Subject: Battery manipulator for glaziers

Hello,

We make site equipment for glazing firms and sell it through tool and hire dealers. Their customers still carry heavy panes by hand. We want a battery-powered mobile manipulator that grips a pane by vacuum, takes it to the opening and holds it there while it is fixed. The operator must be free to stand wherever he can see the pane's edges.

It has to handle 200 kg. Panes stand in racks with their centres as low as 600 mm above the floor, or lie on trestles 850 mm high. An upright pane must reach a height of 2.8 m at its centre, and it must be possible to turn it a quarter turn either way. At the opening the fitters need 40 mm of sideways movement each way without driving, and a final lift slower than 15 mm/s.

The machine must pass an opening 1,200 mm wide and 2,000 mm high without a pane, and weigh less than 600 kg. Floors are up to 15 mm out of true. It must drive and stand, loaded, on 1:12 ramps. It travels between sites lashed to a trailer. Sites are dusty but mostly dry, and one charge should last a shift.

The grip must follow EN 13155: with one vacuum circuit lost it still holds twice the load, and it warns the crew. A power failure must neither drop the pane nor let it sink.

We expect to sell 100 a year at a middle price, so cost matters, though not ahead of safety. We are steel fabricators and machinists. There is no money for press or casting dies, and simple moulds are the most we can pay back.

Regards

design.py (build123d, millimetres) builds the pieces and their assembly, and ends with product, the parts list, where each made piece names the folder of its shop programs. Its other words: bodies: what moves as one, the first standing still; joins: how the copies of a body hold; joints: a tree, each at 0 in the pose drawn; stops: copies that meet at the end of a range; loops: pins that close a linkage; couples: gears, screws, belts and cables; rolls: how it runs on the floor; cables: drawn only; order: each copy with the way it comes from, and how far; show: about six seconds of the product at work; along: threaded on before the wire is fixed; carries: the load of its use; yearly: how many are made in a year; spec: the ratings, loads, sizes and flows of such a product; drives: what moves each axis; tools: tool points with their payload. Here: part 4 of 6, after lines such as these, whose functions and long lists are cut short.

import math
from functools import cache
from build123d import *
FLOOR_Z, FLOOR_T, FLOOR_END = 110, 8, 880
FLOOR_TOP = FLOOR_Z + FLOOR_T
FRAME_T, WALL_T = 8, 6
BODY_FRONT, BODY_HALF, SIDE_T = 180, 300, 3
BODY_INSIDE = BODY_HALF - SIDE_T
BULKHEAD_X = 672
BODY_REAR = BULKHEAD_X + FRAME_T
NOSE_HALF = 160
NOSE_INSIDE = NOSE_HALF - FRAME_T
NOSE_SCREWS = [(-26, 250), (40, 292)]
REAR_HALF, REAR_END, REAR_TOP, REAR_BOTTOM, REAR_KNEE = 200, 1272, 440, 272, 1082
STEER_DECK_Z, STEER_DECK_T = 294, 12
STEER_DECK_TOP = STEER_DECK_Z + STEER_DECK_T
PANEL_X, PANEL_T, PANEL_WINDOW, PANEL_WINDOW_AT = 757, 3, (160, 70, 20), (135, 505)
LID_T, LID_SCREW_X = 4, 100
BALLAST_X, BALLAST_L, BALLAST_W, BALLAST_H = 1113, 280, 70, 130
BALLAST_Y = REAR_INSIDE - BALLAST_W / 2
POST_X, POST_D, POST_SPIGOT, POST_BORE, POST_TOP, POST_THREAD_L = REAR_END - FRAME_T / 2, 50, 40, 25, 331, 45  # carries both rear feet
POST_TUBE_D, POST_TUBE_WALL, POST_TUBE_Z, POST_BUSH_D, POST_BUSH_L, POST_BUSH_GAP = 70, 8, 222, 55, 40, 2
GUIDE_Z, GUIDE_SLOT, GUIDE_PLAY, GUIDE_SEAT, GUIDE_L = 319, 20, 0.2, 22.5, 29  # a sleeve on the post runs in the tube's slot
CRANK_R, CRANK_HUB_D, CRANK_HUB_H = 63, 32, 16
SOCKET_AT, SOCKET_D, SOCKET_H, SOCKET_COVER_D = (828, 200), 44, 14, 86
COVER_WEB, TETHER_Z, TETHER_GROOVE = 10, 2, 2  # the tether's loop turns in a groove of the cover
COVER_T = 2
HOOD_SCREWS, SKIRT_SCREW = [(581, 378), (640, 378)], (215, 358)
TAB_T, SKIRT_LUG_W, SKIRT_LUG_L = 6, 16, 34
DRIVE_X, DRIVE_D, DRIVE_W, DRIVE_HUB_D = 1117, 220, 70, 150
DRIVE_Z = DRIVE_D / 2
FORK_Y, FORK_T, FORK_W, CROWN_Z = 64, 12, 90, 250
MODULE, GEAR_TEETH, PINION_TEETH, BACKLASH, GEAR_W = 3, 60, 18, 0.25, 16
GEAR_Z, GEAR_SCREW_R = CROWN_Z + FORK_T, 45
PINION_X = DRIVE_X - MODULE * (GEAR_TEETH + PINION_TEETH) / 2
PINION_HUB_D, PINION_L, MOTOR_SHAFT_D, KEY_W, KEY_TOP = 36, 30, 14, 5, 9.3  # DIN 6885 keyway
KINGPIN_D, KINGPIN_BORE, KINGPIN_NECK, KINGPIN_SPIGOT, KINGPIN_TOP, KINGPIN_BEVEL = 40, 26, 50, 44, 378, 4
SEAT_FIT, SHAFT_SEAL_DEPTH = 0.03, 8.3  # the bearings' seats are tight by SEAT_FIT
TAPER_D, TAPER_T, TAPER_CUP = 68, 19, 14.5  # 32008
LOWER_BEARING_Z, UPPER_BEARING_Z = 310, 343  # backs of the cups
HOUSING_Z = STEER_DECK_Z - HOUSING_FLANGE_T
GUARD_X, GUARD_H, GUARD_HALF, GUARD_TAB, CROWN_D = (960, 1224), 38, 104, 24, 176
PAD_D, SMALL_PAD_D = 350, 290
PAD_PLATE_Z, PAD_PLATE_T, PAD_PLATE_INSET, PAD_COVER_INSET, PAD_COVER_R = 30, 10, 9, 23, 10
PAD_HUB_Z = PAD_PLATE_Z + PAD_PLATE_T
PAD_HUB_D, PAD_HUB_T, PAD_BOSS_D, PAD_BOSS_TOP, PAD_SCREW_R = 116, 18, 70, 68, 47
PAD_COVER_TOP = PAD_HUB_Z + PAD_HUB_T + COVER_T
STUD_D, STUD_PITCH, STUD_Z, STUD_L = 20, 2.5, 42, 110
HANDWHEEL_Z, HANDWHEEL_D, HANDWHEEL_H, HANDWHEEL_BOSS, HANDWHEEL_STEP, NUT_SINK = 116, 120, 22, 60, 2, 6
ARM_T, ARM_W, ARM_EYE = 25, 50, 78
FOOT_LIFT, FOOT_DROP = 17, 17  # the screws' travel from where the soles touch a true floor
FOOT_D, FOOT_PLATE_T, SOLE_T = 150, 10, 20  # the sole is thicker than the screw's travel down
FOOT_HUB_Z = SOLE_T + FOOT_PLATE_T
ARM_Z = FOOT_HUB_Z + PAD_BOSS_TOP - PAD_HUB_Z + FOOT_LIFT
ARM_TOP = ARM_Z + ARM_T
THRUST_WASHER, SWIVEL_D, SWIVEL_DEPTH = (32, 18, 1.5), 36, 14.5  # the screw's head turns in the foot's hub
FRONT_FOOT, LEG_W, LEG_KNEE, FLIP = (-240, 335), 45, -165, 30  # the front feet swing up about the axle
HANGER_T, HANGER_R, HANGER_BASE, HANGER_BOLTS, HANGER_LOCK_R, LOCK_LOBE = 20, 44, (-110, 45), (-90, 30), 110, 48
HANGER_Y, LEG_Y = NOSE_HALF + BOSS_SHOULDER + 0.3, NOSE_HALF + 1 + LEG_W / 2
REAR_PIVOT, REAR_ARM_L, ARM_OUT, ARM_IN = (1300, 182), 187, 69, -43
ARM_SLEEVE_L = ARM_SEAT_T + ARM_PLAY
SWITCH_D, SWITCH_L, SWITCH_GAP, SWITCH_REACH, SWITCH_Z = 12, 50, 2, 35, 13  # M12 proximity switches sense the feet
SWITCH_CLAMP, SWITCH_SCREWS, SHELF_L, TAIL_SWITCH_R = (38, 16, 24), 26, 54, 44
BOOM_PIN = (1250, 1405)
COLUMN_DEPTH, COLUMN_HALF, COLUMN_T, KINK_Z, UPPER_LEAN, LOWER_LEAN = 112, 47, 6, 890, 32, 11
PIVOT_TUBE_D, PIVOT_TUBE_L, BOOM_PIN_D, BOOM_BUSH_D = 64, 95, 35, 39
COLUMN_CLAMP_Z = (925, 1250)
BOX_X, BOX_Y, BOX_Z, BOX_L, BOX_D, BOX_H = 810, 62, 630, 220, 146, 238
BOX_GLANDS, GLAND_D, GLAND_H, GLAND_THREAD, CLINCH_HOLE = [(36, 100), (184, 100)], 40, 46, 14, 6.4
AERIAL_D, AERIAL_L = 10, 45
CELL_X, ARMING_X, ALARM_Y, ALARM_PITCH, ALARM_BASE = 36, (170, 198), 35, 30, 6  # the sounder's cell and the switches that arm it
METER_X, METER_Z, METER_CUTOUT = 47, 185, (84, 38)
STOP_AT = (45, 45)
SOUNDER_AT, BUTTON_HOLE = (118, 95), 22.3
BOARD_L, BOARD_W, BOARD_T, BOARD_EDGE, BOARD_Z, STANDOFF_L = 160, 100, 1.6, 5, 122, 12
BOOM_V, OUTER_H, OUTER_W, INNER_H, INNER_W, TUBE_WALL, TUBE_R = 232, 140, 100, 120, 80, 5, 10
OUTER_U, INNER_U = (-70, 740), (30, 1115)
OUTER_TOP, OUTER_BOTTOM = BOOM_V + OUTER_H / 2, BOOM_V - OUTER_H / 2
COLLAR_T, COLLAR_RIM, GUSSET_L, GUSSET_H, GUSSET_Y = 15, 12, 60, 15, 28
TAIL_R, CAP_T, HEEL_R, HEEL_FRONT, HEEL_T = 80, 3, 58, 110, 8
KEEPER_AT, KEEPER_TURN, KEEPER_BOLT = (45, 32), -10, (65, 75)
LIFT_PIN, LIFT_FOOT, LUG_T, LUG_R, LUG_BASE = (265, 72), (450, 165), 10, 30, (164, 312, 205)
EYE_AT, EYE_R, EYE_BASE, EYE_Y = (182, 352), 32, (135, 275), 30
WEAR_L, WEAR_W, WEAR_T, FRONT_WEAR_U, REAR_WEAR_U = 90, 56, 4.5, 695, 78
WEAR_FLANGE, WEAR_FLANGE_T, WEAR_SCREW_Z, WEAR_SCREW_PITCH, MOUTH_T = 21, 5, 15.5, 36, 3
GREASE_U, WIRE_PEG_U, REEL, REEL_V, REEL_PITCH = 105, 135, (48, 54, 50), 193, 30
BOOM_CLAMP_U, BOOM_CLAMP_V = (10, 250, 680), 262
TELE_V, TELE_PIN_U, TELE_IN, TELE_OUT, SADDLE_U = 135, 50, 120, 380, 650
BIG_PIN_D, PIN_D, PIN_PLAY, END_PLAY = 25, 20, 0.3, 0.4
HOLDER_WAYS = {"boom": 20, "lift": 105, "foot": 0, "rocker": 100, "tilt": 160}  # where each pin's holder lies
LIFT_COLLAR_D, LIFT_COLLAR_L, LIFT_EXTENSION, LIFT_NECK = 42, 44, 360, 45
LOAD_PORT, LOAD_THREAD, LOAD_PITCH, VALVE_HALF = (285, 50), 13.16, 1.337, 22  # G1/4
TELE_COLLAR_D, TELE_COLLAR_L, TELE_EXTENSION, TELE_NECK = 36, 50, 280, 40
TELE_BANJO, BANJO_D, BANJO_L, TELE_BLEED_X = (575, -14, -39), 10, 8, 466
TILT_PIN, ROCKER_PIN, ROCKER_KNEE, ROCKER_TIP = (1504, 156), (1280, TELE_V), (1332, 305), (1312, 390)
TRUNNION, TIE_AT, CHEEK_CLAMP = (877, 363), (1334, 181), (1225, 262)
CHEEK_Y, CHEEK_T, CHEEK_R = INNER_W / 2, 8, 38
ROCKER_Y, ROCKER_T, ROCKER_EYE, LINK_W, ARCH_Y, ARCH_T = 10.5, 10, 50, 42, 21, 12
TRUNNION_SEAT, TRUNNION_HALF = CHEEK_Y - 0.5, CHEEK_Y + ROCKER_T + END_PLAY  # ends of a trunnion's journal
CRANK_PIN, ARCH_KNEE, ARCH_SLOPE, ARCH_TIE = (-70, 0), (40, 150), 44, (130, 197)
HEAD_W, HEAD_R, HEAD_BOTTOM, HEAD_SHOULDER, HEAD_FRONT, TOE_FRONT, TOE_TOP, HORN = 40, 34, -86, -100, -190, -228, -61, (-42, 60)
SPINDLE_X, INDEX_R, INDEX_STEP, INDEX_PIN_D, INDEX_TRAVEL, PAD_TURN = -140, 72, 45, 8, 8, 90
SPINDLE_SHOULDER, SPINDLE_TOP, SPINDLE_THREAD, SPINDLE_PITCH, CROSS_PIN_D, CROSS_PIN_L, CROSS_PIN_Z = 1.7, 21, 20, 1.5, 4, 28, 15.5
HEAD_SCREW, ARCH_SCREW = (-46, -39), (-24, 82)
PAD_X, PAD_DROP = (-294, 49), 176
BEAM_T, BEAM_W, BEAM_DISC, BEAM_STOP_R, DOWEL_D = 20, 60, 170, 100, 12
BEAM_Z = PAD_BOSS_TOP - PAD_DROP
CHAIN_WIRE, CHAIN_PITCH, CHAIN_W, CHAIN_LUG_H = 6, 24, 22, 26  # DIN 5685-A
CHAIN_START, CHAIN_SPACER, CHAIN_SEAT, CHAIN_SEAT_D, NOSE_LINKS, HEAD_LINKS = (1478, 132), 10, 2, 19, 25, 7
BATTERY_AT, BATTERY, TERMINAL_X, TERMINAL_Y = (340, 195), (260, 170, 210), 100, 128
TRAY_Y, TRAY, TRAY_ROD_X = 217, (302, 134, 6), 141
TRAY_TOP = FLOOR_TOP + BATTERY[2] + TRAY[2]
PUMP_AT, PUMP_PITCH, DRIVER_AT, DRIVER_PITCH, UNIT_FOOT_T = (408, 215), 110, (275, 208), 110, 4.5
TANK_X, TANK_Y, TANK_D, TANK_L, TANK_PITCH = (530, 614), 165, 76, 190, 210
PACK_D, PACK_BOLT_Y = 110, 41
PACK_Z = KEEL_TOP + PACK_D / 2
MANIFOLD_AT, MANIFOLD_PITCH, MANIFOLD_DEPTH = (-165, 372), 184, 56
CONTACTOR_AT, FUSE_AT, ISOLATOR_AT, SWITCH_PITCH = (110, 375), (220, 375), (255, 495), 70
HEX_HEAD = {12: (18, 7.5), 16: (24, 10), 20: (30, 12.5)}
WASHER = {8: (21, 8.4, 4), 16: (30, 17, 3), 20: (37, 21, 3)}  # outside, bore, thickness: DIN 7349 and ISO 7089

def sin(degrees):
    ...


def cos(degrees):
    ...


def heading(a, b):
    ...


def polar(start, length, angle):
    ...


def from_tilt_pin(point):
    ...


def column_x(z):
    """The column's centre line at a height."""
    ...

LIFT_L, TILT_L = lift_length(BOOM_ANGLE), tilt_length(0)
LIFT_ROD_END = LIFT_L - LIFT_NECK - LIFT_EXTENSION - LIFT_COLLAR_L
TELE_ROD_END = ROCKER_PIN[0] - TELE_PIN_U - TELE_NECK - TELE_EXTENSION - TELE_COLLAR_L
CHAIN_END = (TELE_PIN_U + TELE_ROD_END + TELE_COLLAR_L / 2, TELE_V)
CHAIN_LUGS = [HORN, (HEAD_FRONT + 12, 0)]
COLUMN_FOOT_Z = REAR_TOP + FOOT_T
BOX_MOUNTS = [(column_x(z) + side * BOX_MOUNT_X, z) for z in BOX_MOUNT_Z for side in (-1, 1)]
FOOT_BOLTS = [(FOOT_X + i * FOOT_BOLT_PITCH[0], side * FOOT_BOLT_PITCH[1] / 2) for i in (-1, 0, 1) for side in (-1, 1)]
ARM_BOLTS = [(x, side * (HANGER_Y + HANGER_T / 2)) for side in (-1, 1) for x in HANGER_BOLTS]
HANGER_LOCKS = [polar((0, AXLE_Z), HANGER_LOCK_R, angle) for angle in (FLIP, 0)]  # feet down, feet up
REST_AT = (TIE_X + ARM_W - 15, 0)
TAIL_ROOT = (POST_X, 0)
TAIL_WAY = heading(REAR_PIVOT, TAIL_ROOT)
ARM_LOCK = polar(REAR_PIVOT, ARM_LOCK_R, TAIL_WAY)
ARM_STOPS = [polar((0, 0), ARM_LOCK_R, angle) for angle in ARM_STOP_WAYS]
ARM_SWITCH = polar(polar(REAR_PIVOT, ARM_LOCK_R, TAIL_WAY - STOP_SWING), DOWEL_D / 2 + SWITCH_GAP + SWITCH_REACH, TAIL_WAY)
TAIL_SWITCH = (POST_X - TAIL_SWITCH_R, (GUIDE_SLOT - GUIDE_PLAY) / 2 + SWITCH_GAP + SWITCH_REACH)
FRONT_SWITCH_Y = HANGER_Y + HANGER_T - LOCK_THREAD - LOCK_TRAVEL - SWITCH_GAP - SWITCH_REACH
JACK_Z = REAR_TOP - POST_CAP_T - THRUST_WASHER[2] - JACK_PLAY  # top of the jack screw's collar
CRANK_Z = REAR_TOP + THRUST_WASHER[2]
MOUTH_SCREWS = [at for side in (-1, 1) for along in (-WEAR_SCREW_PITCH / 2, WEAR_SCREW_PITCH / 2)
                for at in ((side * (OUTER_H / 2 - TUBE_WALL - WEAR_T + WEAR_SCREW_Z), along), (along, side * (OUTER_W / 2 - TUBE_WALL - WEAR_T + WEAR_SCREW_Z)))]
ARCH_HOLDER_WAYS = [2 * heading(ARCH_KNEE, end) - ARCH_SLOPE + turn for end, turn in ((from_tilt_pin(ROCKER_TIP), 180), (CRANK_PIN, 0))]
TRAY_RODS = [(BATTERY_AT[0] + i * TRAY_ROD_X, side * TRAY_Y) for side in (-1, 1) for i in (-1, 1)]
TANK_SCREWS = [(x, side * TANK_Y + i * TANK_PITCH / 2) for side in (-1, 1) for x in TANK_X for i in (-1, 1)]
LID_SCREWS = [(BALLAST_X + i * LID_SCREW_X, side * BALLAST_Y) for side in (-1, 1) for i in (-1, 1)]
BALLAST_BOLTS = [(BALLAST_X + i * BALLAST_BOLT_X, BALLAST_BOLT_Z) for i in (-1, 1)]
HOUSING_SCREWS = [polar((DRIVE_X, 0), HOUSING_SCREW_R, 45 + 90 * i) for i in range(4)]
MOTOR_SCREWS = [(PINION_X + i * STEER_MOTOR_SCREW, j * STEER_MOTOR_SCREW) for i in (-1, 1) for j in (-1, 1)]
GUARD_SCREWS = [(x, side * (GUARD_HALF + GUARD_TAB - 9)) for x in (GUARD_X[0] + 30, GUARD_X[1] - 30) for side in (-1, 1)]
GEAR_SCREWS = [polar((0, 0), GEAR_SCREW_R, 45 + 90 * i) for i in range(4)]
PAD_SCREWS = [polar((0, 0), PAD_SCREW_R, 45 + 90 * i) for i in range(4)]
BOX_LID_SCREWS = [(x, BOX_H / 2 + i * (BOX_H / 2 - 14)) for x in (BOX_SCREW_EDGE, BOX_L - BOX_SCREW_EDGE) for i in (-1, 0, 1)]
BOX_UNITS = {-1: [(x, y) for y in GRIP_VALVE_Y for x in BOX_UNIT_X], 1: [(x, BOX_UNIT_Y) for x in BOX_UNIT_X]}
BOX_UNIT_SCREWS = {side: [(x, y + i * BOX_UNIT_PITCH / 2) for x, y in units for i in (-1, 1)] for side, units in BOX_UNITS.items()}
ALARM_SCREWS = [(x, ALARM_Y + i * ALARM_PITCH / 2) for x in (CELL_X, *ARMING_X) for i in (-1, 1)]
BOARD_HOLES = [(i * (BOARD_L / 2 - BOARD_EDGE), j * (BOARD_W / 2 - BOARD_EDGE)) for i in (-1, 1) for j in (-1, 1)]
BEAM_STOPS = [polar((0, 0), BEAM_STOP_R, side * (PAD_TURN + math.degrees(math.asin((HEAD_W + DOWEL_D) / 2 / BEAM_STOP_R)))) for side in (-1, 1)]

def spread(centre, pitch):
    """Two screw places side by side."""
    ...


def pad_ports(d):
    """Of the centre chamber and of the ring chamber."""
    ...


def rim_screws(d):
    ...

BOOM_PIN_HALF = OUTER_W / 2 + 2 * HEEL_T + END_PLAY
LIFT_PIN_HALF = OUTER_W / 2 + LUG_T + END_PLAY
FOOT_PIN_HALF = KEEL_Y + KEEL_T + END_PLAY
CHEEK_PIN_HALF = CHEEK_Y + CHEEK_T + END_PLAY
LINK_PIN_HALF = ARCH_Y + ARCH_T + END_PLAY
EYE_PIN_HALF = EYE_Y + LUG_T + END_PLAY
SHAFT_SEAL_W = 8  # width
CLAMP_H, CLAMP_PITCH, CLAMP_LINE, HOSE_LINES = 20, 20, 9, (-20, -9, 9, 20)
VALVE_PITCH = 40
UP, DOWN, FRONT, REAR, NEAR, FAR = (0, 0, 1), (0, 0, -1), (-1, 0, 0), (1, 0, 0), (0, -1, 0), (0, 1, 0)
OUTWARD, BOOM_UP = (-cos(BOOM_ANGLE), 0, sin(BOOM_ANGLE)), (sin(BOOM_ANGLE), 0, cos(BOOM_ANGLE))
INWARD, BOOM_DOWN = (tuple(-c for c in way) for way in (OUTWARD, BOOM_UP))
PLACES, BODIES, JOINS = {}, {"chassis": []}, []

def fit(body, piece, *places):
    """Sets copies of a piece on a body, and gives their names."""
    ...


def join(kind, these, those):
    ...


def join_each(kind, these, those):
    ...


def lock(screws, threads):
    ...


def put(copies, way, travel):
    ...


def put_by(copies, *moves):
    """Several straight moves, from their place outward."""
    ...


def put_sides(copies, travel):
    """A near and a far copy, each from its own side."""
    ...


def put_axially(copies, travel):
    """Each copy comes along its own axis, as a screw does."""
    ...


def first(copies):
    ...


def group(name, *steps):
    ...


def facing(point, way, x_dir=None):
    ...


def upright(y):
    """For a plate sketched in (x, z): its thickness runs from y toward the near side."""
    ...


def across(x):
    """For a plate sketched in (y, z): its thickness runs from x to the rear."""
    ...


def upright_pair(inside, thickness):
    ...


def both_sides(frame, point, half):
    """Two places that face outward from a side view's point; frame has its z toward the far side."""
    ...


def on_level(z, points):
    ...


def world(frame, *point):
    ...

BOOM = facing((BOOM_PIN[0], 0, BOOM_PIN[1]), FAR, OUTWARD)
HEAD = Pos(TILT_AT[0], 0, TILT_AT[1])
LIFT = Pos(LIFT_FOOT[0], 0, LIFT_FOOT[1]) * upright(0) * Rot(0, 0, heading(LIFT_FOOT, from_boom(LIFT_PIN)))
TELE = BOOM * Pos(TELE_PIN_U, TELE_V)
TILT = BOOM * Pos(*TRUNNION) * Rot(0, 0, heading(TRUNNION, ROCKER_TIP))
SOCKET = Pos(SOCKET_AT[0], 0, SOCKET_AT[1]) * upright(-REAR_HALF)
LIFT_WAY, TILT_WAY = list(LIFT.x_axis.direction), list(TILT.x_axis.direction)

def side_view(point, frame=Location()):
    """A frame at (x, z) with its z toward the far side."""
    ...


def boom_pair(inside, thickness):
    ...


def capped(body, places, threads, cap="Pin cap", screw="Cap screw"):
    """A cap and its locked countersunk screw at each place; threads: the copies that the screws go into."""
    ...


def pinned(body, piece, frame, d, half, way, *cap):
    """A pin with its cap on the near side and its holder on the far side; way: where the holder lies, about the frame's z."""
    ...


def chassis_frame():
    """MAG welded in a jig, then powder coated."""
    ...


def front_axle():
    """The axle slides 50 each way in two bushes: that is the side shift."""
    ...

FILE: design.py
def steering():
    axis = Pos(DRIVE_X, 0)
    low, high = axis * Pos(0, 0, LOWER_BEARING_Z) * Rot(180, 0, 0), axis * Pos(0, 0, UPPER_BEARING_Z)
    housing = fit("chassis", "Kingpin housing", axis * Pos(0, 0, HOUSING_Z))
    cups, cones = fit("chassis", "Kingpin bearing cup", low, high), fit("fork", "Kingpin bearing cone", low, high)
    screws = fit("chassis", "Housing screw", *on_level(STEER_DECK_TOP, HOUSING_SCREWS))
    crown = fit("fork", "Fork crown", axis * Pos(0, 0, CROWN_Z))
    legs = fit("fork", "Fork leg", *(axis * Pos(0, 0, DRIVE_Z) * p for p in upright_pair(FORK_Y, FORK_T)))
    kingpin = fit("fork", "Kingpin", axis * Pos(0, 0, CROWN_Z))
    gear = fit("fork", "Steering gear", axis * Pos(0, 0, GEAR_Z))
    gear_screws = fit("fork", "Gear screw", *(axis * facing((*p, CROWN_Z), DOWN) for p in GEAR_SCREWS))
    seal = fit("chassis", "Kingpin seal", axis * Pos(0, 0, HOUSING_Z + SHAFT_SEAL_DEPTH - SHAFT_SEAL_W))
    guard = fit("chassis", "Gear guard", Pos(0, 0, STEER_DECK_Z))
    guard_ends = fit("chassis", "Guard end", *(across(x) * Pos(0, STEER_DECK_Z) for x in (GUARD_X[0] + 2, GUARD_X[1] - 2 - COVER_T)))
    guard_screws = fit("chassis", "Guard screw", *(facing((*p, STEER_DECK_Z - COVER_T), DOWN) for p in GUARD_SCREWS))
    nut = fit("fork", "Kingpin nut", high * Pos(0, 0, TAPER_T))
    liners = fit("fork", "Kingpin liner", axis * Pos(0, 0, KINGPIN_TOP), axis * facing((0, 0, CROWN_Z), DOWN))
    mount = Pos(PINION_X, 0, STEER_DECK_TOP)
    mesh = Rot(0, 0, 180 / PINION_TEETH)
    motor = fit("chassis", "Steering motor", mount) + fit("pinion", "Steering shaft", mount * mesh)
    pinion = fit("pinion", "Steering pinion", Pos(PINION_X, 0, GEAR_Z + 1) * mesh)
    grub = fit("pinion", "Pinion screw", Pos(PINION_X, 0, GEAR_Z + PINION_L - 6) * mesh * facing((-MOTOR_SHAFT_D / 2 - 9.99, 0, 0), FRONT))
    motor_screws = fit("chassis", "Steering motor screw", *on_level(STEER_DECK_TOP + 8, MOTOR_SCREWS))
    hub = axis * Pos(0, 0, DRIVE_Z) * upright(0)
    drive = fit("fork", "Drive motor", hub) + fit("drive wheel", "Drive rim", hub * Pos(0, 0, -DRIVE_W / 2)) + fit("drive wheel", "Drive tyre", hub)
    nuts = fit("fork", "Cap nut", *both_sides(side_view((DRIVE_X, DRIVE_Z)), (0, 0), FORK_Y + FORK_T))
    join("weld", crown, legs + kingpin)
    join("weld", guard, guard_ends)
    join("press", housing, cups + seal)
    join("press", kingpin, cones[:1] + liners)
    lock(nut + grub, kingpin + pinion)
    lock(gear_screws, gear)
    lock(nuts, drive[:1])
    return [*group("kingpin housing", first(housing), put(cups[:1], DOWN, 40), put(cups[1:], UP, 40), put(cones[:1], DOWN, 40), put(seal, DOWN, 20)),
            *put(["@kingpin housing"], DOWN, 200), *put(screws, UP, 50),
            *group("fork", first(crown), put(kingpin, UP, 30), put(legs, DOWN, 30), put(gear, UP, 130), put(gear_screws, DOWN, 40)),
            *put(["@fork"], DOWN, 280), *put(cones[1:], UP, 100), *put(nut, UP, 90), *put_axially(liners, 20),
            *group("steering drive", first(motor), put(pinion, DOWN, 40), put_axially(grub, 20)),
            *put(["@steering drive"], UP, 190), *put(motor_screws, UP, 40), *group("guard", first(guard), put(guard_ends, UP, 50)),
            *put(["@guard"], DOWN, 250), *put(guard_screws, DOWN, 200), *put(drive, DOWN, 150), *put_sides(nuts, 40)]


def rear_box():
    blocks = fit("chassis", "Ballast", *(Pos(BALLAST_X, s * BALLAST_Y, STEER_DECK_TOP) * Rot(0, 0, 90 + 90 * s) for s in (-1, 1)))
    bolts = capped("chassis", [p for at in BALLAST_BOLTS for p in both_sides(side_view(at), (0, 0), REAR_HALF)], blocks, screw="Long cap screw")
    lid = fit("chassis", "Rear lid", Pos(0, 0, REAR_TOP - LID_T))
    screws = fit("chassis", "Rear lid screw", *on_level(REAR_TOP, LID_SCREWS))
    socket = fit("chassis", "Charging socket", SOCKET)
    socket_screws = fit("chassis", "Socket screw", *(SOCKET * p for p in on_level(4, spread((0, 0), SOCKET_D + 16))))
    cover = fit("socket cover", "Socket cover", SOCKET * Pos(0, 0, SOCKET_H))
    cover_screw = fit("socket cover", "Socket cover screw", SOCKET * Pos(0, 0, SOCKET_H + COVER_WEB))
    washer, crank = fit("jack", "Thrust washer", Pos(*TAIL_ROOT, REAR_TOP)), fit("jack", "Jack crank", Pos(*TAIL_ROOT, CRANK_Z))
    cross = fit("jack", "Jack pin", facing((POST_X, -CROSS_PIN_L / 2, CRANK_Z + CRANK_HUB_H / 2), FAR))
    join("press", ["Jack screw-1"], cross)
    lock(cover_screw, cover)
    return [*put(blocks, UP, 150), *bolts, *put(lid, UP, 30), *put(screws, UP, 30), *put(washer, UP, 30), *put(crank, UP, 30), *put(cross, NEAR, 40),
            *put(socket, NEAR, 60), *put(socket_screws, NEAR, 30),
            *group("socket cover", first(cover), put(cover_screw, NEAR, 30)), *put(["@socket cover"], NEAR, 30)]


def pad(body, at, size=""):
    """The steps that build a suction pad on the bench, and its hub."""
    seal = fit(body, (size + "pad seal").capitalize(), at)
    plate = fit(body, (size + "pad plate").capitalize(), at * Pos(0, 0, PAD_PLATE_Z))
    hub = fit(body, "Pad hub", at * Pos(0, 0, PAD_HUB_Z))
    cover = fit(body, (size + "pad cover").capitalize(), at * Pos(0, 0, PAD_HUB_Z + PAD_HUB_T) * Rot(0, 180, 0))
    screws = fit(body, "Pad screw", *(at * p for p in on_level(PAD_COVER_TOP, PAD_SCREWS)))
    rim = fit(body, "Rim screw", *(at * p for p in on_level(PAD_HUB_Z + COVER_T, rim_screws(SMALL_PAD_D if size else PAD_D))))
    join("overmould", seal, plate)
    lock(screws, plate)  # which also seals their threads
    return [*first(plate), *put(seal, DOWN, 40), *put(hub, UP, 130), *put(cover, UP, 130), *put(screws, UP, 40), *put(rim, UP, 20)], hub


def handwheel(body, at, stud):
    """Locked on the stud against the cap nut."""
    wheel, nut = fit(body, "Handwheel", at), fit(body, "Cap nut", at * Pos(0, 0, HANDWHEEL_H - NUT_SINK))
    lock(wheel + nut, stud)
    return put(wheel, UP, 60) + put(nut, UP, 30)


SIDES = {"near": -1, "far": 1}
ARM_WAYS = {"near": -ARM_OUT, "far": ARM_IN}
FEET = {**{name + " front": ("front arm", Pos(FRONT_FOOT[0], side * FRONT_FOOT[1]) * Rot(0, 0, side * heading(FRONT_FOOT, (LEG_KNEE, LEG_Y)) - 90))
           for name, side in SIDES.items()},
        **{name + " rear": (name + " rear arm", Pos(*polar((REAR_PIVOT[0], side * REAR_PIVOT[1]), REAR_ARM_L, ARM_WAYS[name])) * Rot(0, 0, ARM_WAYS[name] + 90))
           for name, side in SIDES.items()}}
LOCKS = {**{name + " front lock": ("front arm", "Lock", at)
            for name, at in zip(SIDES, both_sides(side_view(HANGER_LOCKS[0]), (0, 0), HANGER_Y + HANGER_T))},
         **{name + " arm lock": ("tail", "Arm", Pos(ARM_LOCK[0], side * ARM_LOCK[1], ARM_TOP + ARM_T)) for name, side in SIDES.items()}}
# Each switch looks along its clamp's y: at the tip of a front locking pin, the post's guide sleeve, or a rear arm's long dowel.
FOOT_SWITCHES = {**{name + " front": ("chassis", Pos(HANGER_LOCKS[0][0], side * FRONT_SWITCH_Y, HANGER_LOCKS[0][1] - SWITCH_Z) * Rot(0, 0, 90 - 90 * side))
                    for name, side in SIDES.items()},
                 "tail": ("chassis", Pos(*TAIL_SWITCH, GUIDE_Z - SWITCH_Z) * Rot(0, 0, 180)),
                 **{name + " arm": ("tail", Pos(ARM_SWITCH[0], side * ARM_SWITCH[1], ARM_TOP + ARM_T) * Rot(0, 0, side * TAIL_WAY + 90))
                    for name, side in SIDES.items()}}


def foot(name):
    """A plain foot with a rubber sole, on a swivel screw."""
    body, at = name + " pad", FEET[name][1]
    plate = fit(body, "Foot plate", at * Pos(0, 0, SOLE_T))
    sole = fit(body, "Foot sole", at)
    washer, hub = (fit(body, piece, at * Pos(0, 0, FOOT_HUB_Z)) for piece in ("Thrust washer", "Foot hub"))
    screw = fit(name + " foot", "Foot screw", at * facing((0, 0, FOOT_HUB_Z + THRUST_WASHER[2] + HEX_HEAD[STUD_D][1]), DOWN))
    hub_screws = fit(body, "Hub screw", *(at * p for p in on_level(FOOT_HUB_Z + PAD_HUB_T, PAD_SCREWS)))
    join("glue", sole, plate)
    lock(hub_screws, plate)
    bench = [*first(plate), *put(sole, DOWN, 40), *put(washer, UP, 20), *put(screw, UP, 20), *put(hub, UP, 130), *put(hub_screws, UP, 40)]
    return [*group(name, bench), *put(["@" + name], DOWN, 90), *handwheel(name + " foot", at * Pos(0, 0, ARM_TOP + FOOT_DROP), screw)]


def plunger(name, thread):
    on, kind, at = LOCKS[name]
    copies = fit(on, kind + " plunger", at) + fit(name, kind + " pin", at)
    lock(copies[:1], thread)
    return put_axially(copies, 45)


def foot_switch(name, travel):
    body, at = FOOT_SWITCHES[name]
    clamp, switch = fit(body, "Switch clamp", at), fit(body, "Foot switch", at * facing((0, SWITCH_REACH, SWITCH_Z), FAR))
    screws = fit(body, "Switch screw", *(at * p for p in on_level(SWITCH_CLAMP[2], spread((0, 0), SWITCH_SCREWS))))
    join("clamp", clamp, switch)
    return [*group(name + " switch", first(clamp), put_axially(switch, 50)), *put([f"@{name} switch"], UP, travel), *put(screws, UP, travel)]


def front_feet():
    """Both swing up about the axle for travel, and are pinned up or down."""
    hangers = fit("front arm", "Arm hanger", *upright_pair(HANGER_Y, HANGER_T))
    arm = fit("front arm", "Front arm", Pos(0, 0, ARM_Z))
    rest = fit("front arm", "Rest screw", Pos(*REST_AT, ARM_TOP))
    bolts = fit("front arm", "Front arm bolt", *(facing((*at, ARM_Z), DOWN) for at in ARM_BOLTS))
    join_each("glue", bolts, [hanger for hanger in hangers for _ in HANGER_BOLTS])
    return [*put_sides(hangers, 50), *plunger("near front lock", hangers[:1]), *plunger("far front lock", hangers[1:]),
            *group("front arm", first(arm), put(rest, UP, 30)), *put(["@front arm"], DOWN, 60), *put(bolts, DOWN, 50), *foot("near front"), *foot("far front"),
            *foot_switch("near front", 160), *foot_switch("far front", 160)]


def rear_feet():
    """A screw jack winds the tail up with both for travel; each arm swings out for high lifts."""
    bushes = fit("chassis", "Post bush", *(Pos(*TAIL_ROOT, POST_TUBE_Z + POST_BUSH_GAP + i * (POST_BUSH_L + POST_BUSH_GAP)) for i in (1, 0)))
    post, tail = fit("tail", "Tail post", Pos(*TAIL_ROOT)), fit("tail", "Tail bar", Pos(0, 0, ARM_TOP))
    jack, washer = (fit("jack", piece, Pos(*TAIL_ROOT, JACK_Z)) for piece in ("Jack screw", "Thrust washer"))
    seat = facing((POST_X - GUIDE_SEAT, 0, GUIDE_Z), FRONT)
    guide, screw = fit("tail", "Guide sleeve", seat), fit("tail", "Guide screw", seat * Pos(0, 0, GUIDE_L))
    join("weld", post, tail)
    join("press", ["Post tube-1"], bushes)
    lock(screw, post)
    steps = [*put(bushes[:1], DOWN, 100), *put(bushes[1:], DOWN, 60),
             *group("tail", first(post), put(tail, DOWN, 30), put(jack, UP, 40), put(washer, UP, 40)), *put(["@tail"], DOWN, 350),
             *put(guide, FRONT, 40), *put(screw, FRONT, 60), *foot_switch("tail", 160)]
    for name, side in SIDES.items():
        body, pivot = name + " rear arm", Pos(REAR_PIVOT[0], side * REAR_PIVOT[1], ARM_TOP)
        turned = pivot * Rot(0, 0, ARM_WAYS[name])
        arm = fit(body, "Rear arm", turned * (Pos(0, 0, -ARM_T) if side > 0 else Rot(180, 0, 0)))
        dowels = [fit(body, piece, turned * Pos(x, side * y, -ARM_T))[0] for piece, (x, y) in zip(("Long dowel", "Foot dowel"), ARM_STOPS)]
        sleeve, washer = fit(body, "Arm sleeve", pivot), fit(body, "Pivot washer", pivot * Pos(0, 0, ARM_SLEEVE_L))
        bolt = fit(body, "Rear arm bolt", pivot * Pos(0, 0, ARM_SLEEVE_L + WASHER[20][2]))
        join("press", arm, dowels)
        lock(bolt, arm)
        steps += [*group(body, first(arm), put(dowels, UP, 30)), *put(["@" + body], DOWN, 60), *put(sleeve, UP, 30), *put(washer, UP, 20), *put(bolt, UP, 60),
                  *plunger(name + " arm lock", tail), *foot_switch(name + " arm", 50), *foot(name + " rear")]
    return steps


def column():
    foot = fit("chassis", "Column foot", Pos(0, 0, REAR_TOP))
    sides = fit("chassis", "Column side", *upright_pair(COLUMN_HALF - COLUMN_T, COLUMN_T))
    strips = fit("chassis", "Column front", upright(0)) + fit("chassis", "Column back", upright(0))
    top = Pos(BOOM_PIN[0], 0, BOOM_PIN[1]) * upright(0)
    cap = fit("chassis", "Column cap", top * Rot(0, 0, -UPPER_LEAN))
    tube = fit("chassis", "Pivot tube", top * Pos(0, 0, -PIVOT_TUBE_L / 2))
    bushes = fit("chassis", "Boom bush", *both_sides(BOOM, (0, 0), PIVOT_TUBE_L / 2))
    washers = fit("chassis", "Column washer", *on_level(COLUMN_FOOT_Z, FOOT_BOLTS))
    bolts = fit("chassis", "Column bolt", *on_level(COLUMN_FOOT_Z + WASHER[16][2], FOOT_BOLTS))
    clamps = fit("chassis", "Pipe clamp", *COLUMN_CLAMPS)
    screws = fit("chassis", "Clamp screw", *(p * Pos(0, 0, CLAMP_H) for p in COLUMN_CLAMPS))
    join("weld", sides, foot + strips + cap + tube)
    join("weld", foot, strips)
    join("press", tube, bushes)
    lock(bolts, ["Column deck-1"])
    return [*group("column", first(sides[1:]), put(strips, NEAR, 100), put(sides[:1], NEAR, 30), put(tube, NEAR, 110), put(cap, UP, 80),
                   put(foot, DOWN, 30), put_sides(bushes, 40)),
            *put(["@column"], (cos(45), 0, sin(45)), 300), *put(washers, UP, 20), *put(bolts, UP, 50), *put(clamps, NEAR, 30), *put(screws, NEAR, 40)]


COLUMN_CLAMPS = [Pos(column_x(z), 0, z) * upright(-COLUMN_HALF) * Rot(0, 0, 90 - UPPER_LEAN) for z in COLUMN_CLAMP_Z]
BULKHEAD = facing((BULKHEAD_X, 0, 0), FRONT, NEAR)  # x toward the near side, y up
LOAD_SENSOR = LIFT * facing((*LOAD_PORT, -VALVE_HALF), DOWN)


def on_bulkhead(point, out=0):
    return BULKHEAD * Pos(-point[0], point[1], out)


def machinery():
    """All that the hood hides."""
    tanks = fit("chassis", "Vacuum tank", *(Pos(x, s * TANK_Y, FLOOR_TOP) * Rot(0, 0, 90) for s in (-1, 1) for x in TANK_X))
    tank_screws = fit("chassis", "Tank screw", *on_level(FLOOR_TOP + UNIT_FOOT_T, TANK_SCREWS))
    pack = fit("chassis", "Power pack", Pos(BULKHEAD_X - PACK_D / 2, 0, PACK_Z))
    pack_bolts = fit("chassis", "Power pack bolt", *(facing((BODY_REAR, y, z), REAR) for y, z in spread((0, PACK_Z), 2 * PACK_BOLT_Y)))
    manifold = fit("chassis", "Valve manifold", on_bulkhead(MANIFOLD_AT))
    manifold_screws = fit("chassis", "Manifold screw", *(on_bulkhead(p, MANIFOLD_DEPTH) for p in spread(MANIFOLD_AT, MANIFOLD_PITCH)))
    switches = fit("chassis", "Contactor", on_bulkhead(CONTACTOR_AT)) + fit("chassis", "Fuse box", on_bulkhead(FUSE_AT))
    switch_screws = fit("chassis", "Unit screw", *(on_bulkhead(p, UNIT_FOOT_T) for at in (CONTACTOR_AT, FUSE_AT) for p in spread(at, SWITCH_PITCH)))
    panel = across(PANEL_X) * Pos(*ISOLATOR_AT)
    isolator = fit("chassis", "Isolator", panel)
    isolator_screws = fit("chassis", "Socket screw", *(panel * Pos(0, y, PANEL_T) for y in (-24, 24)))
    cylinder = fit("lift barrel", "Lift cylinder", LIFT) + fit("lift rod", "Lift rod", LIFT)
    sensor = fit("lift barrel", "Load sensor", LOAD_SENSOR)
    steps = [*put(tanks, UP, 400), *put(tank_screws, UP, 30), *put(pack, UP, 350), *put_by(pack_bolts, (REAR, 460), (NEAR, 300)),
             *put(manifold, UP, 250), *put(manifold_screws, FRONT, 80), *put(switches, UP, 250), *put(switch_screws, FRONT, 30), *put(isolator, FRONT, 60),
             *put(isolator_screws, REAR, 30), *put(cylinder, LIFT_WAY, 500), *put(sensor, FAR, 20),
             *pinned("chassis", "Foot pin", side_view(LIFT_FOOT), BIG_PIN_D, FOOT_PIN_HALF, -HOLDER_WAYS["foot"])]
    rods = fit("chassis", "Tray rod", *on_level(FLOOR_Z + 235, TRAY_RODS))
    lock(rods, ["Floor-1"])
    steps += put(rods, UP, 240)
    for side, unit in ((-1, "Charger"), (1, "Motor controller")):
        flip = Rot(0, 0, 90 - 90 * side)
        battery = fit("chassis", "Battery", Pos(BATTERY_AT[0], side * BATTERY_AT[1], FLOOR_TOP) * flip)
        tray = fit("chassis", "Battery tray", Pos(BATTERY_AT[0], side * TRAY_Y, TRAY_TOP - TRAY[2] * (side > 0)) * Rot(90 - 90 * side, 0, 0))
        nuts = fit("chassis", "Tray nut", *on_level(TRAY_TOP, [p for p in TRAY_RODS if p[1] * side > 0]))
        spots = [(x, side * y) for x, y in (PUMP_AT, DRIVER_AT)]
        units = fit("chassis", "Vacuum pump", Pos(*spots[0], TRAY_TOP)) + fit("chassis", unit, Pos(*spots[1], TRAY_TOP))
        screws = fit("chassis", "Unit screw", *on_level(TRAY_TOP + UNIT_FOOT_T, spread(spots[0], PUMP_PITCH) + spread(spots[1], DRIVER_PITCH)))
        steps += [*put(battery, UP, 400), *put(tray, UP, 200), *put(nuts, UP, 30), *put(units, UP, 200), *put(screws, UP, 250)]
    return steps


def covers():
    top = fit("chassis", "Hood top", Location())
    bevels = fit("chassis", "Near bevel", Location()) + fit("chassis", "Far bevel", Location())
    skirts = fit("chassis", "Hood skirt", *upright_pair(BODY_INSIDE, SIDE_T))
    front = fit("chassis", "Hood front", across(BODY_FRONT))
    tabs = fit("chassis", "Hood tab", *upright_pair(BODY_INSIDE - TAB_T, TAB_T))
    screws = fit("chassis", "Hood screw", *(p for at in (*HOOD_SCREWS, SKIRT_SCREW) for p in both_sides(side_view(at), (0, 0), BODY_HALF)))
    nose = fit("chassis", "Nose cover", upright(0))
    nose_tabs = fit("chassis", "Nose tab", *upright_pair(NOSE_INSIDE - TAB_T, TAB_T))
    nose_screws = fit("chassis", "Nose screw", *(p for at in NOSE_SCREWS for p in both_sides(side_view(at), (0, 0), NOSE_HALF)))
    join("weld", top, bevels + front)
    join("weld", front, skirts)
    join("weld", nose, nose_tabs)
    join_each("weld", bevels, skirts)
    join_each("weld", skirts, tabs)
    return [*group("hood", first(top), put_sides(bevels, 60), put_sides(skirts, 30), put(front, FRONT, 30), put(tabs, DOWN, 60)),
            *put(["@hood"], UP, 480), *put_axially(screws, 30),
            *group("nose", first(nose), put(nose_tabs, DOWN, 60)), *put(["@nose"], UP, 220), *put_axially(nose_screws, 30)]


def box_frame(side):
    return Pos(BOX_X, side * BOX_Y, BOX_Z)


BOARD = box_frame(1) * facing((BOX_L / 2, COVER_T + STANDOFF_L, BOARD_Z), FAR, FRONT)
STOP = box_frame(1) * Pos(*STOP_AT, BOX_H)
SOUNDER = box_frame(-1) * facing((BOX_L, -SOUNDER_AT[0], SOUNDER_AT[1]), REAR)
CELL_HOLDER, *ARMING_SWITCHES = (box_frame(-1) * Pos(x, -ALARM_Y, COVER_T) for x in (CELL_X, *ARMING_X))
GRIP_VALVES = [box_frame(-1) * Pos(x, -y, COVER_T) for x, y in BOX_UNITS[-1]]


def boxes():
    steps = []
    for side, name, way, units in ((-1, "Vacuum", NEAR, ["Vacuum valve"] * 4), (1, "Control", FAR, ("Radio receiver", "Fuse block"))):
        at = box_frame(side)
        shell = fit("chassis", name + " box", at)
        ends = [fit("chassis", piece, at * Pos(x, 0, BOX_H / 2) * Rot(90 - 90 * side, turn, 0))[0]
                for piece, x, turn in (("Box end", 0, 0), ("Box end" if side > 0 else "Sounder end", BOX_L, 180))]
        glands = fit("chassis", "Cable gland", *(at * facing((x, side * y, 0), DOWN, FAR) for x, y in BOX_GLANDS))
        gland_nuts = fit("chassis", "Gland nut", *(at * facing((x, side * y, COVER_T), UP, FAR) for x, y in BOX_GLANDS))
        join("weld", shell, ends)
        bench, inward = [first(shell)], (0, -side, 0)
        for end, points, outward in zip(ends, (BOX_LID_SCREWS[:3], BOX_LID_SCREWS[3:]), (FRONT, REAR)):
            nuts = fit("chassis", "Clinch nut", *(at * facing((x, side * (BOX_D - COVER_T), z), inward) for x, z in points))
            join("press", [end], nuts)
            bench += [group(end + " with nuts", first([end]), put(nuts, inward, 20)), put([f"@{end} with nuts"], outward, 40)]
        bench += [put(glands, DOWN, 20), *(put_by([nut], (UP, 20), (inboard, 40), (way, 120)) for nut, inboard in zip(gland_nuts, (REAR, FRONT)))]
        if side > 0:
            bench += [put(fit("chassis", "Board standoff", *(BOARD * p for p in on_level(-STANDOFF_L, BOARD_HOLES))), FAR, 150),
                      put(fit("chassis", "Board screw", *(BOARD * facing((*p, -STANDOFF_L - COVER_T), DOWN) for p in BOARD_HOLES)), NEAR, 20)]
        spacers = fit("chassis", "Box spacer", *(facing((x, side * COLUMN_HALF, z), way) for x, z in BOX_MOUNTS))
        screws = fit("chassis", "Box screw", *(facing((x, side * (BOX_Y + COVER_T), z), way) for x, z in BOX_MOUNTS))
        inside = [fit("chassis", unit, at * Pos(x, side * y, COVER_T))[0] for unit, (x, y) in zip(units, BOX_UNITS[side])]
        unit_screws = fit("chassis", "Lid screw", *(at * facing((x, side * y, 0), DOWN) for x, y in BOX_UNIT_SCREWS[side]))
        arming = fit("chassis", "Arming switch", *ARMING_SWITCHES) if side < 0 else []
        if side < 0:
            inside += fit("chassis", "Cell holder", CELL_HOLDER)
            unit_screws += fit("chassis", "Board screw", *(at * facing((x, -y, 0), DOWN) for x, y in ALARM_SCREWS))
        steps += [*group(name + " box", *bench), *put(spacers, way, 30), *put(["@" + name + " box"], way, 250), *put(screws, way, 170),
                  *(step for switch in arming[::-1] for step in put_by([switch], (UP, 20), (FRONT, 40), (way, 150))),
                  *put_by(inside, (UP, AERIAL_L + 2), (way, 150)), *put_by(unit_screws, (DOWN, 70), (way, 150))]
        face = at * facing((BOX_L / 2, side * BOX_D, BOX_H / 2), way, (-side, 0, 0))
        lid = fit("chassis", name + " lid", face)
        if side > 0:
            board = fit("chassis", "Valve board", BOARD)
            board_screws = fit("chassis", "Board screw", *(BOARD * p for p in on_level(BOARD_T, BOARD_HOLES)))
            button = fit("chassis", "Stop body", STOP) + fit("stop button", "Stop head", STOP)
            steps += [*put(board, FAR, 150), *put(board_screws, FAR, 20), *put(button, UP, 30),
                      *put(fit("chassis", "Stop nut", STOP), DOWN, 20), *put(fit("chassis", "Stop contacts", STOP), FAR, 130),
                      *put(lid, way, 30)]
        else:
            seats = [face * p for p in on_level(COVER_T, spread((0, METER_Z - BOX_H / 2), 2 * METER_X))]
            meters, clips = fit("chassis", "Vacuum meter", *seats), fit("chassis", "Meter clip", *seats)
            cell = fit("chassis", "Alarm cell", CELL_HOLDER * Pos(0, 0, ALARM_BASE))
            join("clamp", ["Cell holder-1"], cell)
            steps += [*put_by(cell, (UP, 30), (NEAR, 150)), *put(fit("chassis", "Sounder", SOUNDER), REAR, 30),
                      *put_by(fit("chassis", "Sounder nut", SOUNDER), (FRONT, 30), (NEAR, 60)),
                      *group("meter lid", first(lid), put(meters, NEAR, 50), put(clips, FAR, 50)), *put(["@meter lid"], way, 60)]
        steps += put(fit("chassis", "Lid screw", *(at * facing((x, side * (BOX_D + COVER_T), z), way) for x, z in BOX_LID_SCREWS)), way, 20)
    return steps


def round_the_tube(u, height, width):
    """Top, bottom and both sides of a boom tube, facing outward."""
    return [BOOM * facing((u, BOOM_V + j * height / 2, k * width / 2), (0, j, k), (1, 0, 0)) for j, k in ((1, 0), (-1, 0), (0, -1), (0, 1))]


BOOM_CLAMPS = [both_sides(BOOM, (u, BOOM_CLAMP_V), OUTER_W / 2) for u in BOOM_CLAMP_U]
NOSE_CLAMP = both_sides(BOOM, CHEEK_CLAMP, CHEEK_Y + CHEEK_T)[1]
BOOM_SENSOR = BOOM * Pos(OUTER_U[0] - TAIL_R + CAP_T, REEL_V)

def outer_boom():
    tube = fit("boom", "Outer boom", BOOM * Pos(0, BOOM_V))
    collar = fit("boom", "Boom collar", BOOM * Pos(0, BOOM_V) * across(OUTER_U[1] - COLLAR_T))
    gussets = fit("boom", "Collar gusset", *(p * Pos(OUTER_U[1] - COLLAR_T, OUTER_TOP) for p in boom_pair(GUSSET_Y, WALL_T)))
    heels = fit("boom", "Heel plate", *boom_pair(OUTER_W / 2, HEEL_T))
    tail = fit("boom", "Boom tail", BOOM)
    lugs = fit("boom", "Lift lug", *boom_pair(OUTER_W / 2, LUG_T))
    eyes = fit("boom", "Lifting eye", *boom_pair(EYE_Y, LUG_T))
    saddle = fit("boom", "Cylinder saddle", BOOM * Pos(0, TELE_V) * across(SADDLE_U))
    near, far = zip(*BOOM_CLAMPS)
    clamps = fit("boom", "Pipe clamp", *near) + fit("boom", "Hose clamp", *far)
    screws = fit("boom", "Clamp screw", *(p * Pos(0, 0, CLAMP_H) for p in near + far))
    eye_pin = fit("boom", "Eye pin", BOOM * Pos(*EYE_AT))
    nipple = fit("boom", "Grease nipple", round_the_tube(GREASE_U, OUTER_H, OUTER_W)[0])
    sensor = fit("boom", "Boom sensor", BOOM_SENSOR)
    sensor_screws = fit("boom", "Holder screw", *(BOOM_SENSOR * facing((-CAP_T, 0, y), FRONT) for y, _ in spread((0, 0), REEL_PITCH)))
    join("weld", tube, collar + gussets + heels + lugs + eyes + saddle)
    join("weld", collar, gussets)
    join("weld", tail, heels)
    return [*first(tube), *put(collar, OUTWARD, 40), *put_sides(heels, 30), *put(tail, INWARD, 100), *put_sides(lugs, 30), *put(eyes + gussets, BOOM_UP, 30),
            *put(saddle, BOOM_DOWN, 30), *put_axially(clamps, 30), *put_axially(screws, 40),
            *put(eye_pin, NEAR, 90), *capped("boom", both_sides(BOOM, EYE_AT, EYE_PIN_HALF), eye_pin, "Blue pin cap"), *put(nipple, BOOM_UP, 20),
            *put(sensor, BOOM_DOWN, 250), *put(sensor_screws, INWARD, 20)]


def telescope_cylinder():
    cylinder = fit("boom", "Telescope cylinder", TELE) + fit("inner boom", "Telescope rod", TELE)
    along = TELE * facing((0, 0, 0), REAR, DOWN)
    collar = fit("inner boom", "Telescope collar", along * Pos(0, 0, TELE_ROD_END))
    rod = fit("inner boom", "Telescope extension", along * Pos(0, 0, TELE_ROD_END + TELE_COLLAR_L))
    eye = fit("inner boom", "Telescope eye", BOOM * Pos(*ROCKER_PIN))
    anchor, banjo = fit("boom", "Anchor pin", TELE), fit("boom", "Banjo bolt", TELE * facing(TELE_BANJO, DOWN))
    keepers = fit("boom", "Keeper plate", *boom_pair(OUTER_W / 2 + HEEL_T, HEEL_T))
    lock(cylinder[1:] + eye, rod)
    return [*put(cylinder, INWARD, 1150), *put(collar, OUTWARD, 650), *put(rod, OUTWARD, 600), *put(eye, OUTWARD, 340), *put(anchor, NEAR, 125),
            *put(banjo, NEAR, 20), *put_sides(keepers, 30), *capped("boom", both_sides(BOOM, KEEPER_BOLT, OUTER_W / 2 + 2 * HEEL_T), ["Heel plate-1", "Heel plate-2"])]


def boom():
    return [*group("boom", outer_boom(), inner_boom(), telescope_cylinder()), *put(["@boom"], UP, 250),
            *pinned("boom", "Boom pin", BOOM, BOOM_PIN_D, BOOM_PIN_HALF, HOLDER_WAYS["boom"], "Boom pin cap"),
            *pinned("boom", "Lift pin", BOOM * Pos(*LIFT_PIN), BIG_PIN_D, LIFT_PIN_HALF, HOLDER_WAYS["lift"])]


def lift_rod():
    along = LIFT * Rot(0, 90, 0)
    collar = fit("lift rod", "Lift collar", along * Pos(0, 0, LIFT_ROD_END))
    rod = fit("lift rod", "Lift extension", along * Pos(0, 0, LIFT_ROD_END + LIFT_COLLAR_L))
    eye = fit("lift rod", "Lift eye", LIFT * Pos(LIFT_L, 0))
    lock(["Lift rod-1"] + eye, rod)
    return put(collar, LIFT_WAY, 90) + put(rod, LIFT_WAY, 50) + put(eye, LIFT_WAY, 50)


def inner_boom():
    tube = fit("inner boom", "Inner boom", BOOM * Pos(0, BOOM_V))
    cheeks = fit("inner boom", "Nose cheek", *boom_pair(CHEEK_Y, CHEEK_T))
    pads = fit("inner boom", "Wear pad", *round_the_tube(REAR_WEAR_U, INNER_H, INNER_W))
    peg = fit("inner boom", "Wire peg", round_the_tube(WIRE_PEG_U, INNER_H, INNER_W)[1])
    gap = 2 * (TUBE_WALL + WEAR_T)
    mouth = fit("boom", "Mouth pad", *round_the_tube(FRONT_WEAR_U, OUTER_H - gap, OUTER_W - gap))
    face = BOOM * Pos(0, BOOM_V) * across(OUTER_U[1] + WEAR_FLANGE_T + MOUTH_T / 2)
    plates = fit("boom", "Mouth plate", face * Rot(180, 0, 0), face)
    screws = fit("boom", "Mouth screw", *(face * p for p in on_level(MOUTH_T / 2, MOUTH_SCREWS)))
    bushes = fit("inner boom", "Short bush", *both_sides(BOOM, TRUNNION, CHEEK_Y))
    tie = fit("inner boom", "Cheek tie", BOOM * Pos(*TIE_AT))
    clamp, screw = fit("inner boom", "Hose clamp", NOSE_CLAMP), fit("inner boom", "Clamp screw", NOSE_CLAMP * Pos(0, 0, CLAMP_H))
    join("weld", tube, cheeks)
    join_each("press", cheeks, bushes)
    lock(peg, tube)
    return [*group("inner boom", first(tube), put_sides(cheeks, 30), put_sides(bushes, 20), put(peg, BOOM_DOWN, 30), put_axially(pads, 20),
                   put(tie, BOOM_UP, 200), capped("inner boom", both_sides(BOOM, TIE_AT, CHEEK_Y + CHEEK_T), tie, screw="Long cap screw"),
                   put(clamp, FAR, 30), put(screw, FAR, 40)),
            *put(["@inner boom"], OUTWARD, 1300), *put_by(mouth[:3], (OUTWARD, 98), (NEAR, 120)),
            *put_by(mouth[3:], (OUTWARD, 98), (FAR, 120)), *put_sides(plates, 80),
            *(step for screw, (_, y) in zip(screws, MOUTH_SCREWS) for step in put_by([screw], (OUTWARD, 20), (FAR if y > 0 else NEAR, 80)))]


def tilt_linkage():
    plates = fit("rocker", "Rocker", *boom_pair(ROCKER_Y, ROCKER_T))
    tie = fit("rocker", "Rocker tie", BOOM * Pos(*ROCKER_KNEE))
    bushes = [fit("rocker", name, *both_sides(BOOM, at, ROCKER_Y)) for name, at in (("Rocker bush", ROCKER_PIN), ("Short bush", ROCKER_TIP))]
    spacers = fit("inner boom", "Rocker spacer", *both_sides(BOOM, ROCKER_PIN, ROCKER_Y + ROCKER_T + END_PLAY))
    cylinder = fit("tilt barrel", "Tilt cylinder", TILT) + fit("tilt rod", "Tilt rod", TILT)
    trunnions = fit("tilt barrel", "Trunnion pin", *both_sides(BOOM, TRUNNION, TRUNNION_SEAT))
    arches = fit("arch", "Arch", *(HEAD * p for p in upright_pair(ARCH_Y, ARCH_T)))
    arch_tie = fit("arch", "Arch tie", side_view(ARCH_TIE, HEAD))
    arch_screws = fit("arch", "Arch screw", *both_sides(side_view(ARCH_SCREW, HEAD), (0, 0), ARCH_Y + ARCH_T))
    join("weld", tie, plates)
    join("weld", arch_tie, arches)
    lock(trunnions, cylinder[:1])
    for pair in bushes:
        join_each("press", pair, plates)
    return [*group("rocker", first(plates[1:]), put(tie, NEAR, 30), put(plates[:1], NEAR, 30), *(put_sides(pair, 20) for pair in bushes)),
            *put(["@rocker"], BOOM_UP, 300), *put(spacers, BOOM_DOWN, 60),
            *pinned("inner boom", "Nose pin", BOOM * Pos(*ROCKER_PIN), BIG_PIN_D, CHEEK_PIN_HALF, HOLDER_WAYS["rocker"], "Black pin cap", "Black cap screw"),
            *put(cylinder, BOOM_UP, 120), *put_sides(trunnions, 40), *head(), *pad_beam(),
            *chained("head", "Head chain", HEAD * upright(0), HEAD_CHAIN_ENDS, (-8, -8), ["Chain spacer"] * 2, ["Chain screw"] * 2,
                     ["Chain lug-2", "Chain lug-1"]),
            *group("arch", first(arches[1:]), put(arch_tie, NEAR, 30), put(arches[:1], NEAR, 30), put_sides(arch_screws, 20)),
            *put(["@arch"], UP, 150),
            *(step for at, way in zip((from_tilt_pin(ROCKER_TIP), CRANK_PIN), ARCH_HOLDER_WAYS)
              for step in pinned("arch", "Link pin", side_view(at, HEAD), PIN_D, LINK_PIN_HALF, -way, "Blue pin cap")),
            *chained("inner boom", "Nose chain", BOOM * Rot(0, 180, 0), NOSE_CHAIN_ENDS, (CHEEK_Y + CHEEK_T, TELE_COLLAR_D / 2 - CHAIN_SEAT),
                     ["Chain spacer", "Long chain spacer"], ["Chain screw", "Long chain screw"], ["Nose cheek-1", "Telescope collar-1"])]


SPINDLE = HEAD * Pos(SPINDLE_X, 0)
PLUNGER = SPINDLE * Pos(-INDEX_R, 0, TOE_TOP)
PADS = [HEAD * Pos(x, 0, -PAD_DROP) for x in PAD_X]
PAD_FITTINGS = [at * Pos(*pad_ports(d)[chamber], PAD_HUB_Z) for chamber in (0, 1) for at, d in zip(PADS, (PAD_D, SMALL_PAD_D))]


def chained(body, piece, frame, ends, seats, spacers, screws, threads):
    """A chain whose end links are screwed down on spacers; frame has its z toward the screws' heads."""
    level = seats[0] + CHAIN_SPACER
    sleeves = [fit(body, name, frame * Pos(*at, z))[0] for name, at, z in zip(spacers, ends, seats)]
    chain = fit(body, piece, frame * Pos(*ends[0], level + CHAIN_WIRE / 2) * Rot(0, 0, heading(*ends)))
    washers = fit(body, "Chain washer", *(frame * p for p in on_level(level + CHAIN_WIRE, ends)))
    heads = [fit(body, name, frame * Pos(*at, level + CHAIN_WIRE + WASHER[8][2]))[0] for name, at in zip(screws, ends)]
    lock(heads, threads)
    return put(sleeves, NEAR, 60) + put(chain, NEAR, 60) + put(washers, NEAR, 20) + put(heads, NEAR, 70)


HEAD_CHAIN_ENDS = [(x, z + CHAIN_LUG_H) for x, z in CHAIN_LUGS[::-1]]
NOSE_CHAIN_ENDS = [(-u, v) for u, v in (CHAIN_START, CHAIN_END)]


def head():
    body = fit("head", "Head", HEAD * upright(0))
    lugs = fit("head", "Chain lug", *(HEAD * upright(8 + LUG_T) * Pos(*at) for at in CHAIN_LUGS))
    bushes = fit("head", "Head bush", *both_sides(BOOM, TILT_PIN, HEAD_W / 2), SPINDLE, SPINDLE * facing((0, 0, HEAD_BOTTOM), DOWN))
    crank = fit("head", "Crank bush", *both_sides(side_view(CRANK_PIN, HEAD), (0, 0), HEAD_W / 2 - 15))
    index = fit("head", "Index plunger", PLUNGER) + fit("index pin", "Index pin", PLUNGER)
    spacers = fit("inner boom", "Tilt spacer", *both_sides(BOOM, TILT_PIN, HEAD_W / 2 + 1.5 + END_PLAY))
    screws = fit("head", "Head screw", *both_sides(side_view(HEAD_SCREW, HEAD), (0, 0), HEAD_W / 2))
    join("weld", body, lugs)
    join("press", body, bushes + crank)
    lock(index[:1], body)
    return [*group("head", first(body), put(lugs, UP, 30), put_axially(bushes, 30), put_axially(crank, 30), put(index, UP, 80),
                   put_sides(screws, 30)),
            *put(["@head"], FRONT, 120), *put(spacers, FRONT, 60),
            *pinned("inner boom", "Nose pin", BOOM * Pos(*TILT_PIN), BIG_PIN_D, CHEEK_PIN_HALF, HOLDER_WAYS["tilt"])]


def pad_beam():
    beam, spindle = fit("pads", "Pad beam", SPINDLE * Pos(0, 0, BEAM_Z)), fit("pads", "Pad spindle", SPINDLE)
    stops = fit("pads", "Stop dowel", *(SPINDLE * p for p in on_level(BEAM_Z, BEAM_STOPS)))
    (front, front_hub), (rear, rear_hub) = pad("pads", PADS[0]), pad("pads", PADS[1], "small ")
    fittings = fit("pads", "Pad fitting", *PAD_FITTINGS)
    stud = fit("pads", "Pad stud", PADS[0] * Pos(0, 0, STUD_Z + STUD_L))
    collar = fit("pads", "Pad collar", PADS[0] * Pos(0, 0, PAD_BOSS_TOP + BEAM_T))
    bolt = fit("pads", "Pad bolt", PADS[1] * Pos(0, 0, PAD_BOSS_TOP + BEAM_T))
    washer = fit("pads", "Pivot washer", SPINDLE * Pos(0, 0, SPINDLE_SHOULDER))
    nut = fit("pads", "Spindle nut", SPINDLE * Pos(0, 0, SPINDLE_SHOULDER + WASHER[20][2]))
    cross = fit("pads", "Spindle pin", SPINDLE * facing((0, -CROSS_PIN_L / 2, CROSS_PIN_Z), FAR))
    join("press", beam, spindle + stops)
    join("press", spindle, cross)
    lock(stud + bolt, front_hub + rear_hub)
    return [*group("front pad", front, put(fittings[::2], UP, 50), put(stud, UP, 40)), *group("rear pad", rear, put(fittings[1::2], UP, 50)),
            *group("pad beam", first(beam), put(spindle, DOWN, 140), put(stops, UP, 30), put(["@front pad"], DOWN, 100), put(collar, UP, 80),
                   handwheel("pads", PADS[0] * Pos(0, 0, HANDWHEEL_Z), stud), put(["@rear pad"], DOWN, 40), put(bolt, UP, 60)),
            *put(["@pad beam"], DOWN, 200), *put(washer, UP, 30), *put(nut, UP, 30), *put(cross, NEAR, 40)]


ORDER = [*chassis_frame(), *machinery(), *front_feet(), *rear_feet(), *front_axle(), *steering(), *rear_box(), *column(), *covers(), *boxes(),
         *lift_rod(), *boom(), *tilt_linkage()]


def placed(piece, shape):
    return [place * shape for place in PLACES[piece]]


# ================================================================ hoses and cables
HOSE, PIPE, RED, LEAD = "black rubber", "zinc steel", "red plastic", "black plastic"
HOSE_D, VACUUM_D, MAIN_D = 10, 8, 9
COIL_U, COIL_R, COIL_TURNS, COIL_Y = (815, 1035), 48, 3, 122


def cable(d, finish, *stations):
    """A station is a point, or (point, way); a body's name holds for the stations after it, and the first are on the chassis."""
    body, rows = "chassis", []
    for station in stations:
        if isinstance(station, str):
            body = station
        else:
            point, way = station if len(station) == 2 else (station, None)
            rows.append((body, Vector(point), way))
    through = []
    for i, (body, point, way) in enumerate(rows):
        if way is None:
            behind, ahead = point - rows[i - 1][1], rows[i + 1][1] - point
            way = behind / behind.length**2 + ahead / ahead.length**2
        through.append([body, [round(c, 2) for c in point], [round(c, 4) for c in Vector(way).normalized()]])
    return {"d": d, "finish": finish, "through": through}


def on_boom(u, v, y):
    return world(BOOM, u, v, y)


def window(y, z, way):
    return (PANEL_X + PANEL_T / 2, y, z), way


def gland(side, index, way, x=0, y=0):
    """Both ends of a box's cable gland."""
    at = BOX_GLANDS[index][0] + x, side * BOX_GLANDS[index][1] + y
    return [(world(box_frame(side), *at, z), way) for z in (-GLAND_H, GLAND_THREAD)[::way[2]]]


def coil(i):
    """The four vacuum hoses wind together beside the inner boom; the coil takes up the telescope's stroke."""
    pitch, stations = (COIL_U[1] - COIL_U[0]) / COIL_TURNS, []
    for k in range(4 * COIL_TURNS + 1):
        v, y = polar((BOOM_CLAMP_V, COIL_Y), COIL_R, 90 * (k - 1))
        way = Vector(OUTWARD) * pitch / (2 * math.pi) + Vector(BOOM_UP) * (COIL_Y - y) + Vector(FAR) * (v - BOOM_CLAMP_V)
        stations += ["inner boom"] * (k == 2 * COIL_TURNS) + [(on_boom(COIL_U[0] + pitch * k / 4 - VACUUM_D * (i - 1.5), v, y), way)]
    return stations


def valve_port(section, i):
    return world(on_bulkhead(MANIFOLD_AT), (section - 1.5) * VALVE_PITCH, 47, (15, 41)[i]), UP


def behind_column(i, y):
    """The bundle that rises behind the column; i counts its hoses from the front."""
    return [((1130 + 14 * i, y, 545 - 12 * i), (1, 0, 0.9)), (1166 + 16 * i, y, 700), (1155 + 18 * i, y, 880), (1190 + 15 * i, y, 1040),
            ((1296 + 13 * i, y, 1200), (0.6, 0, 0.8))]
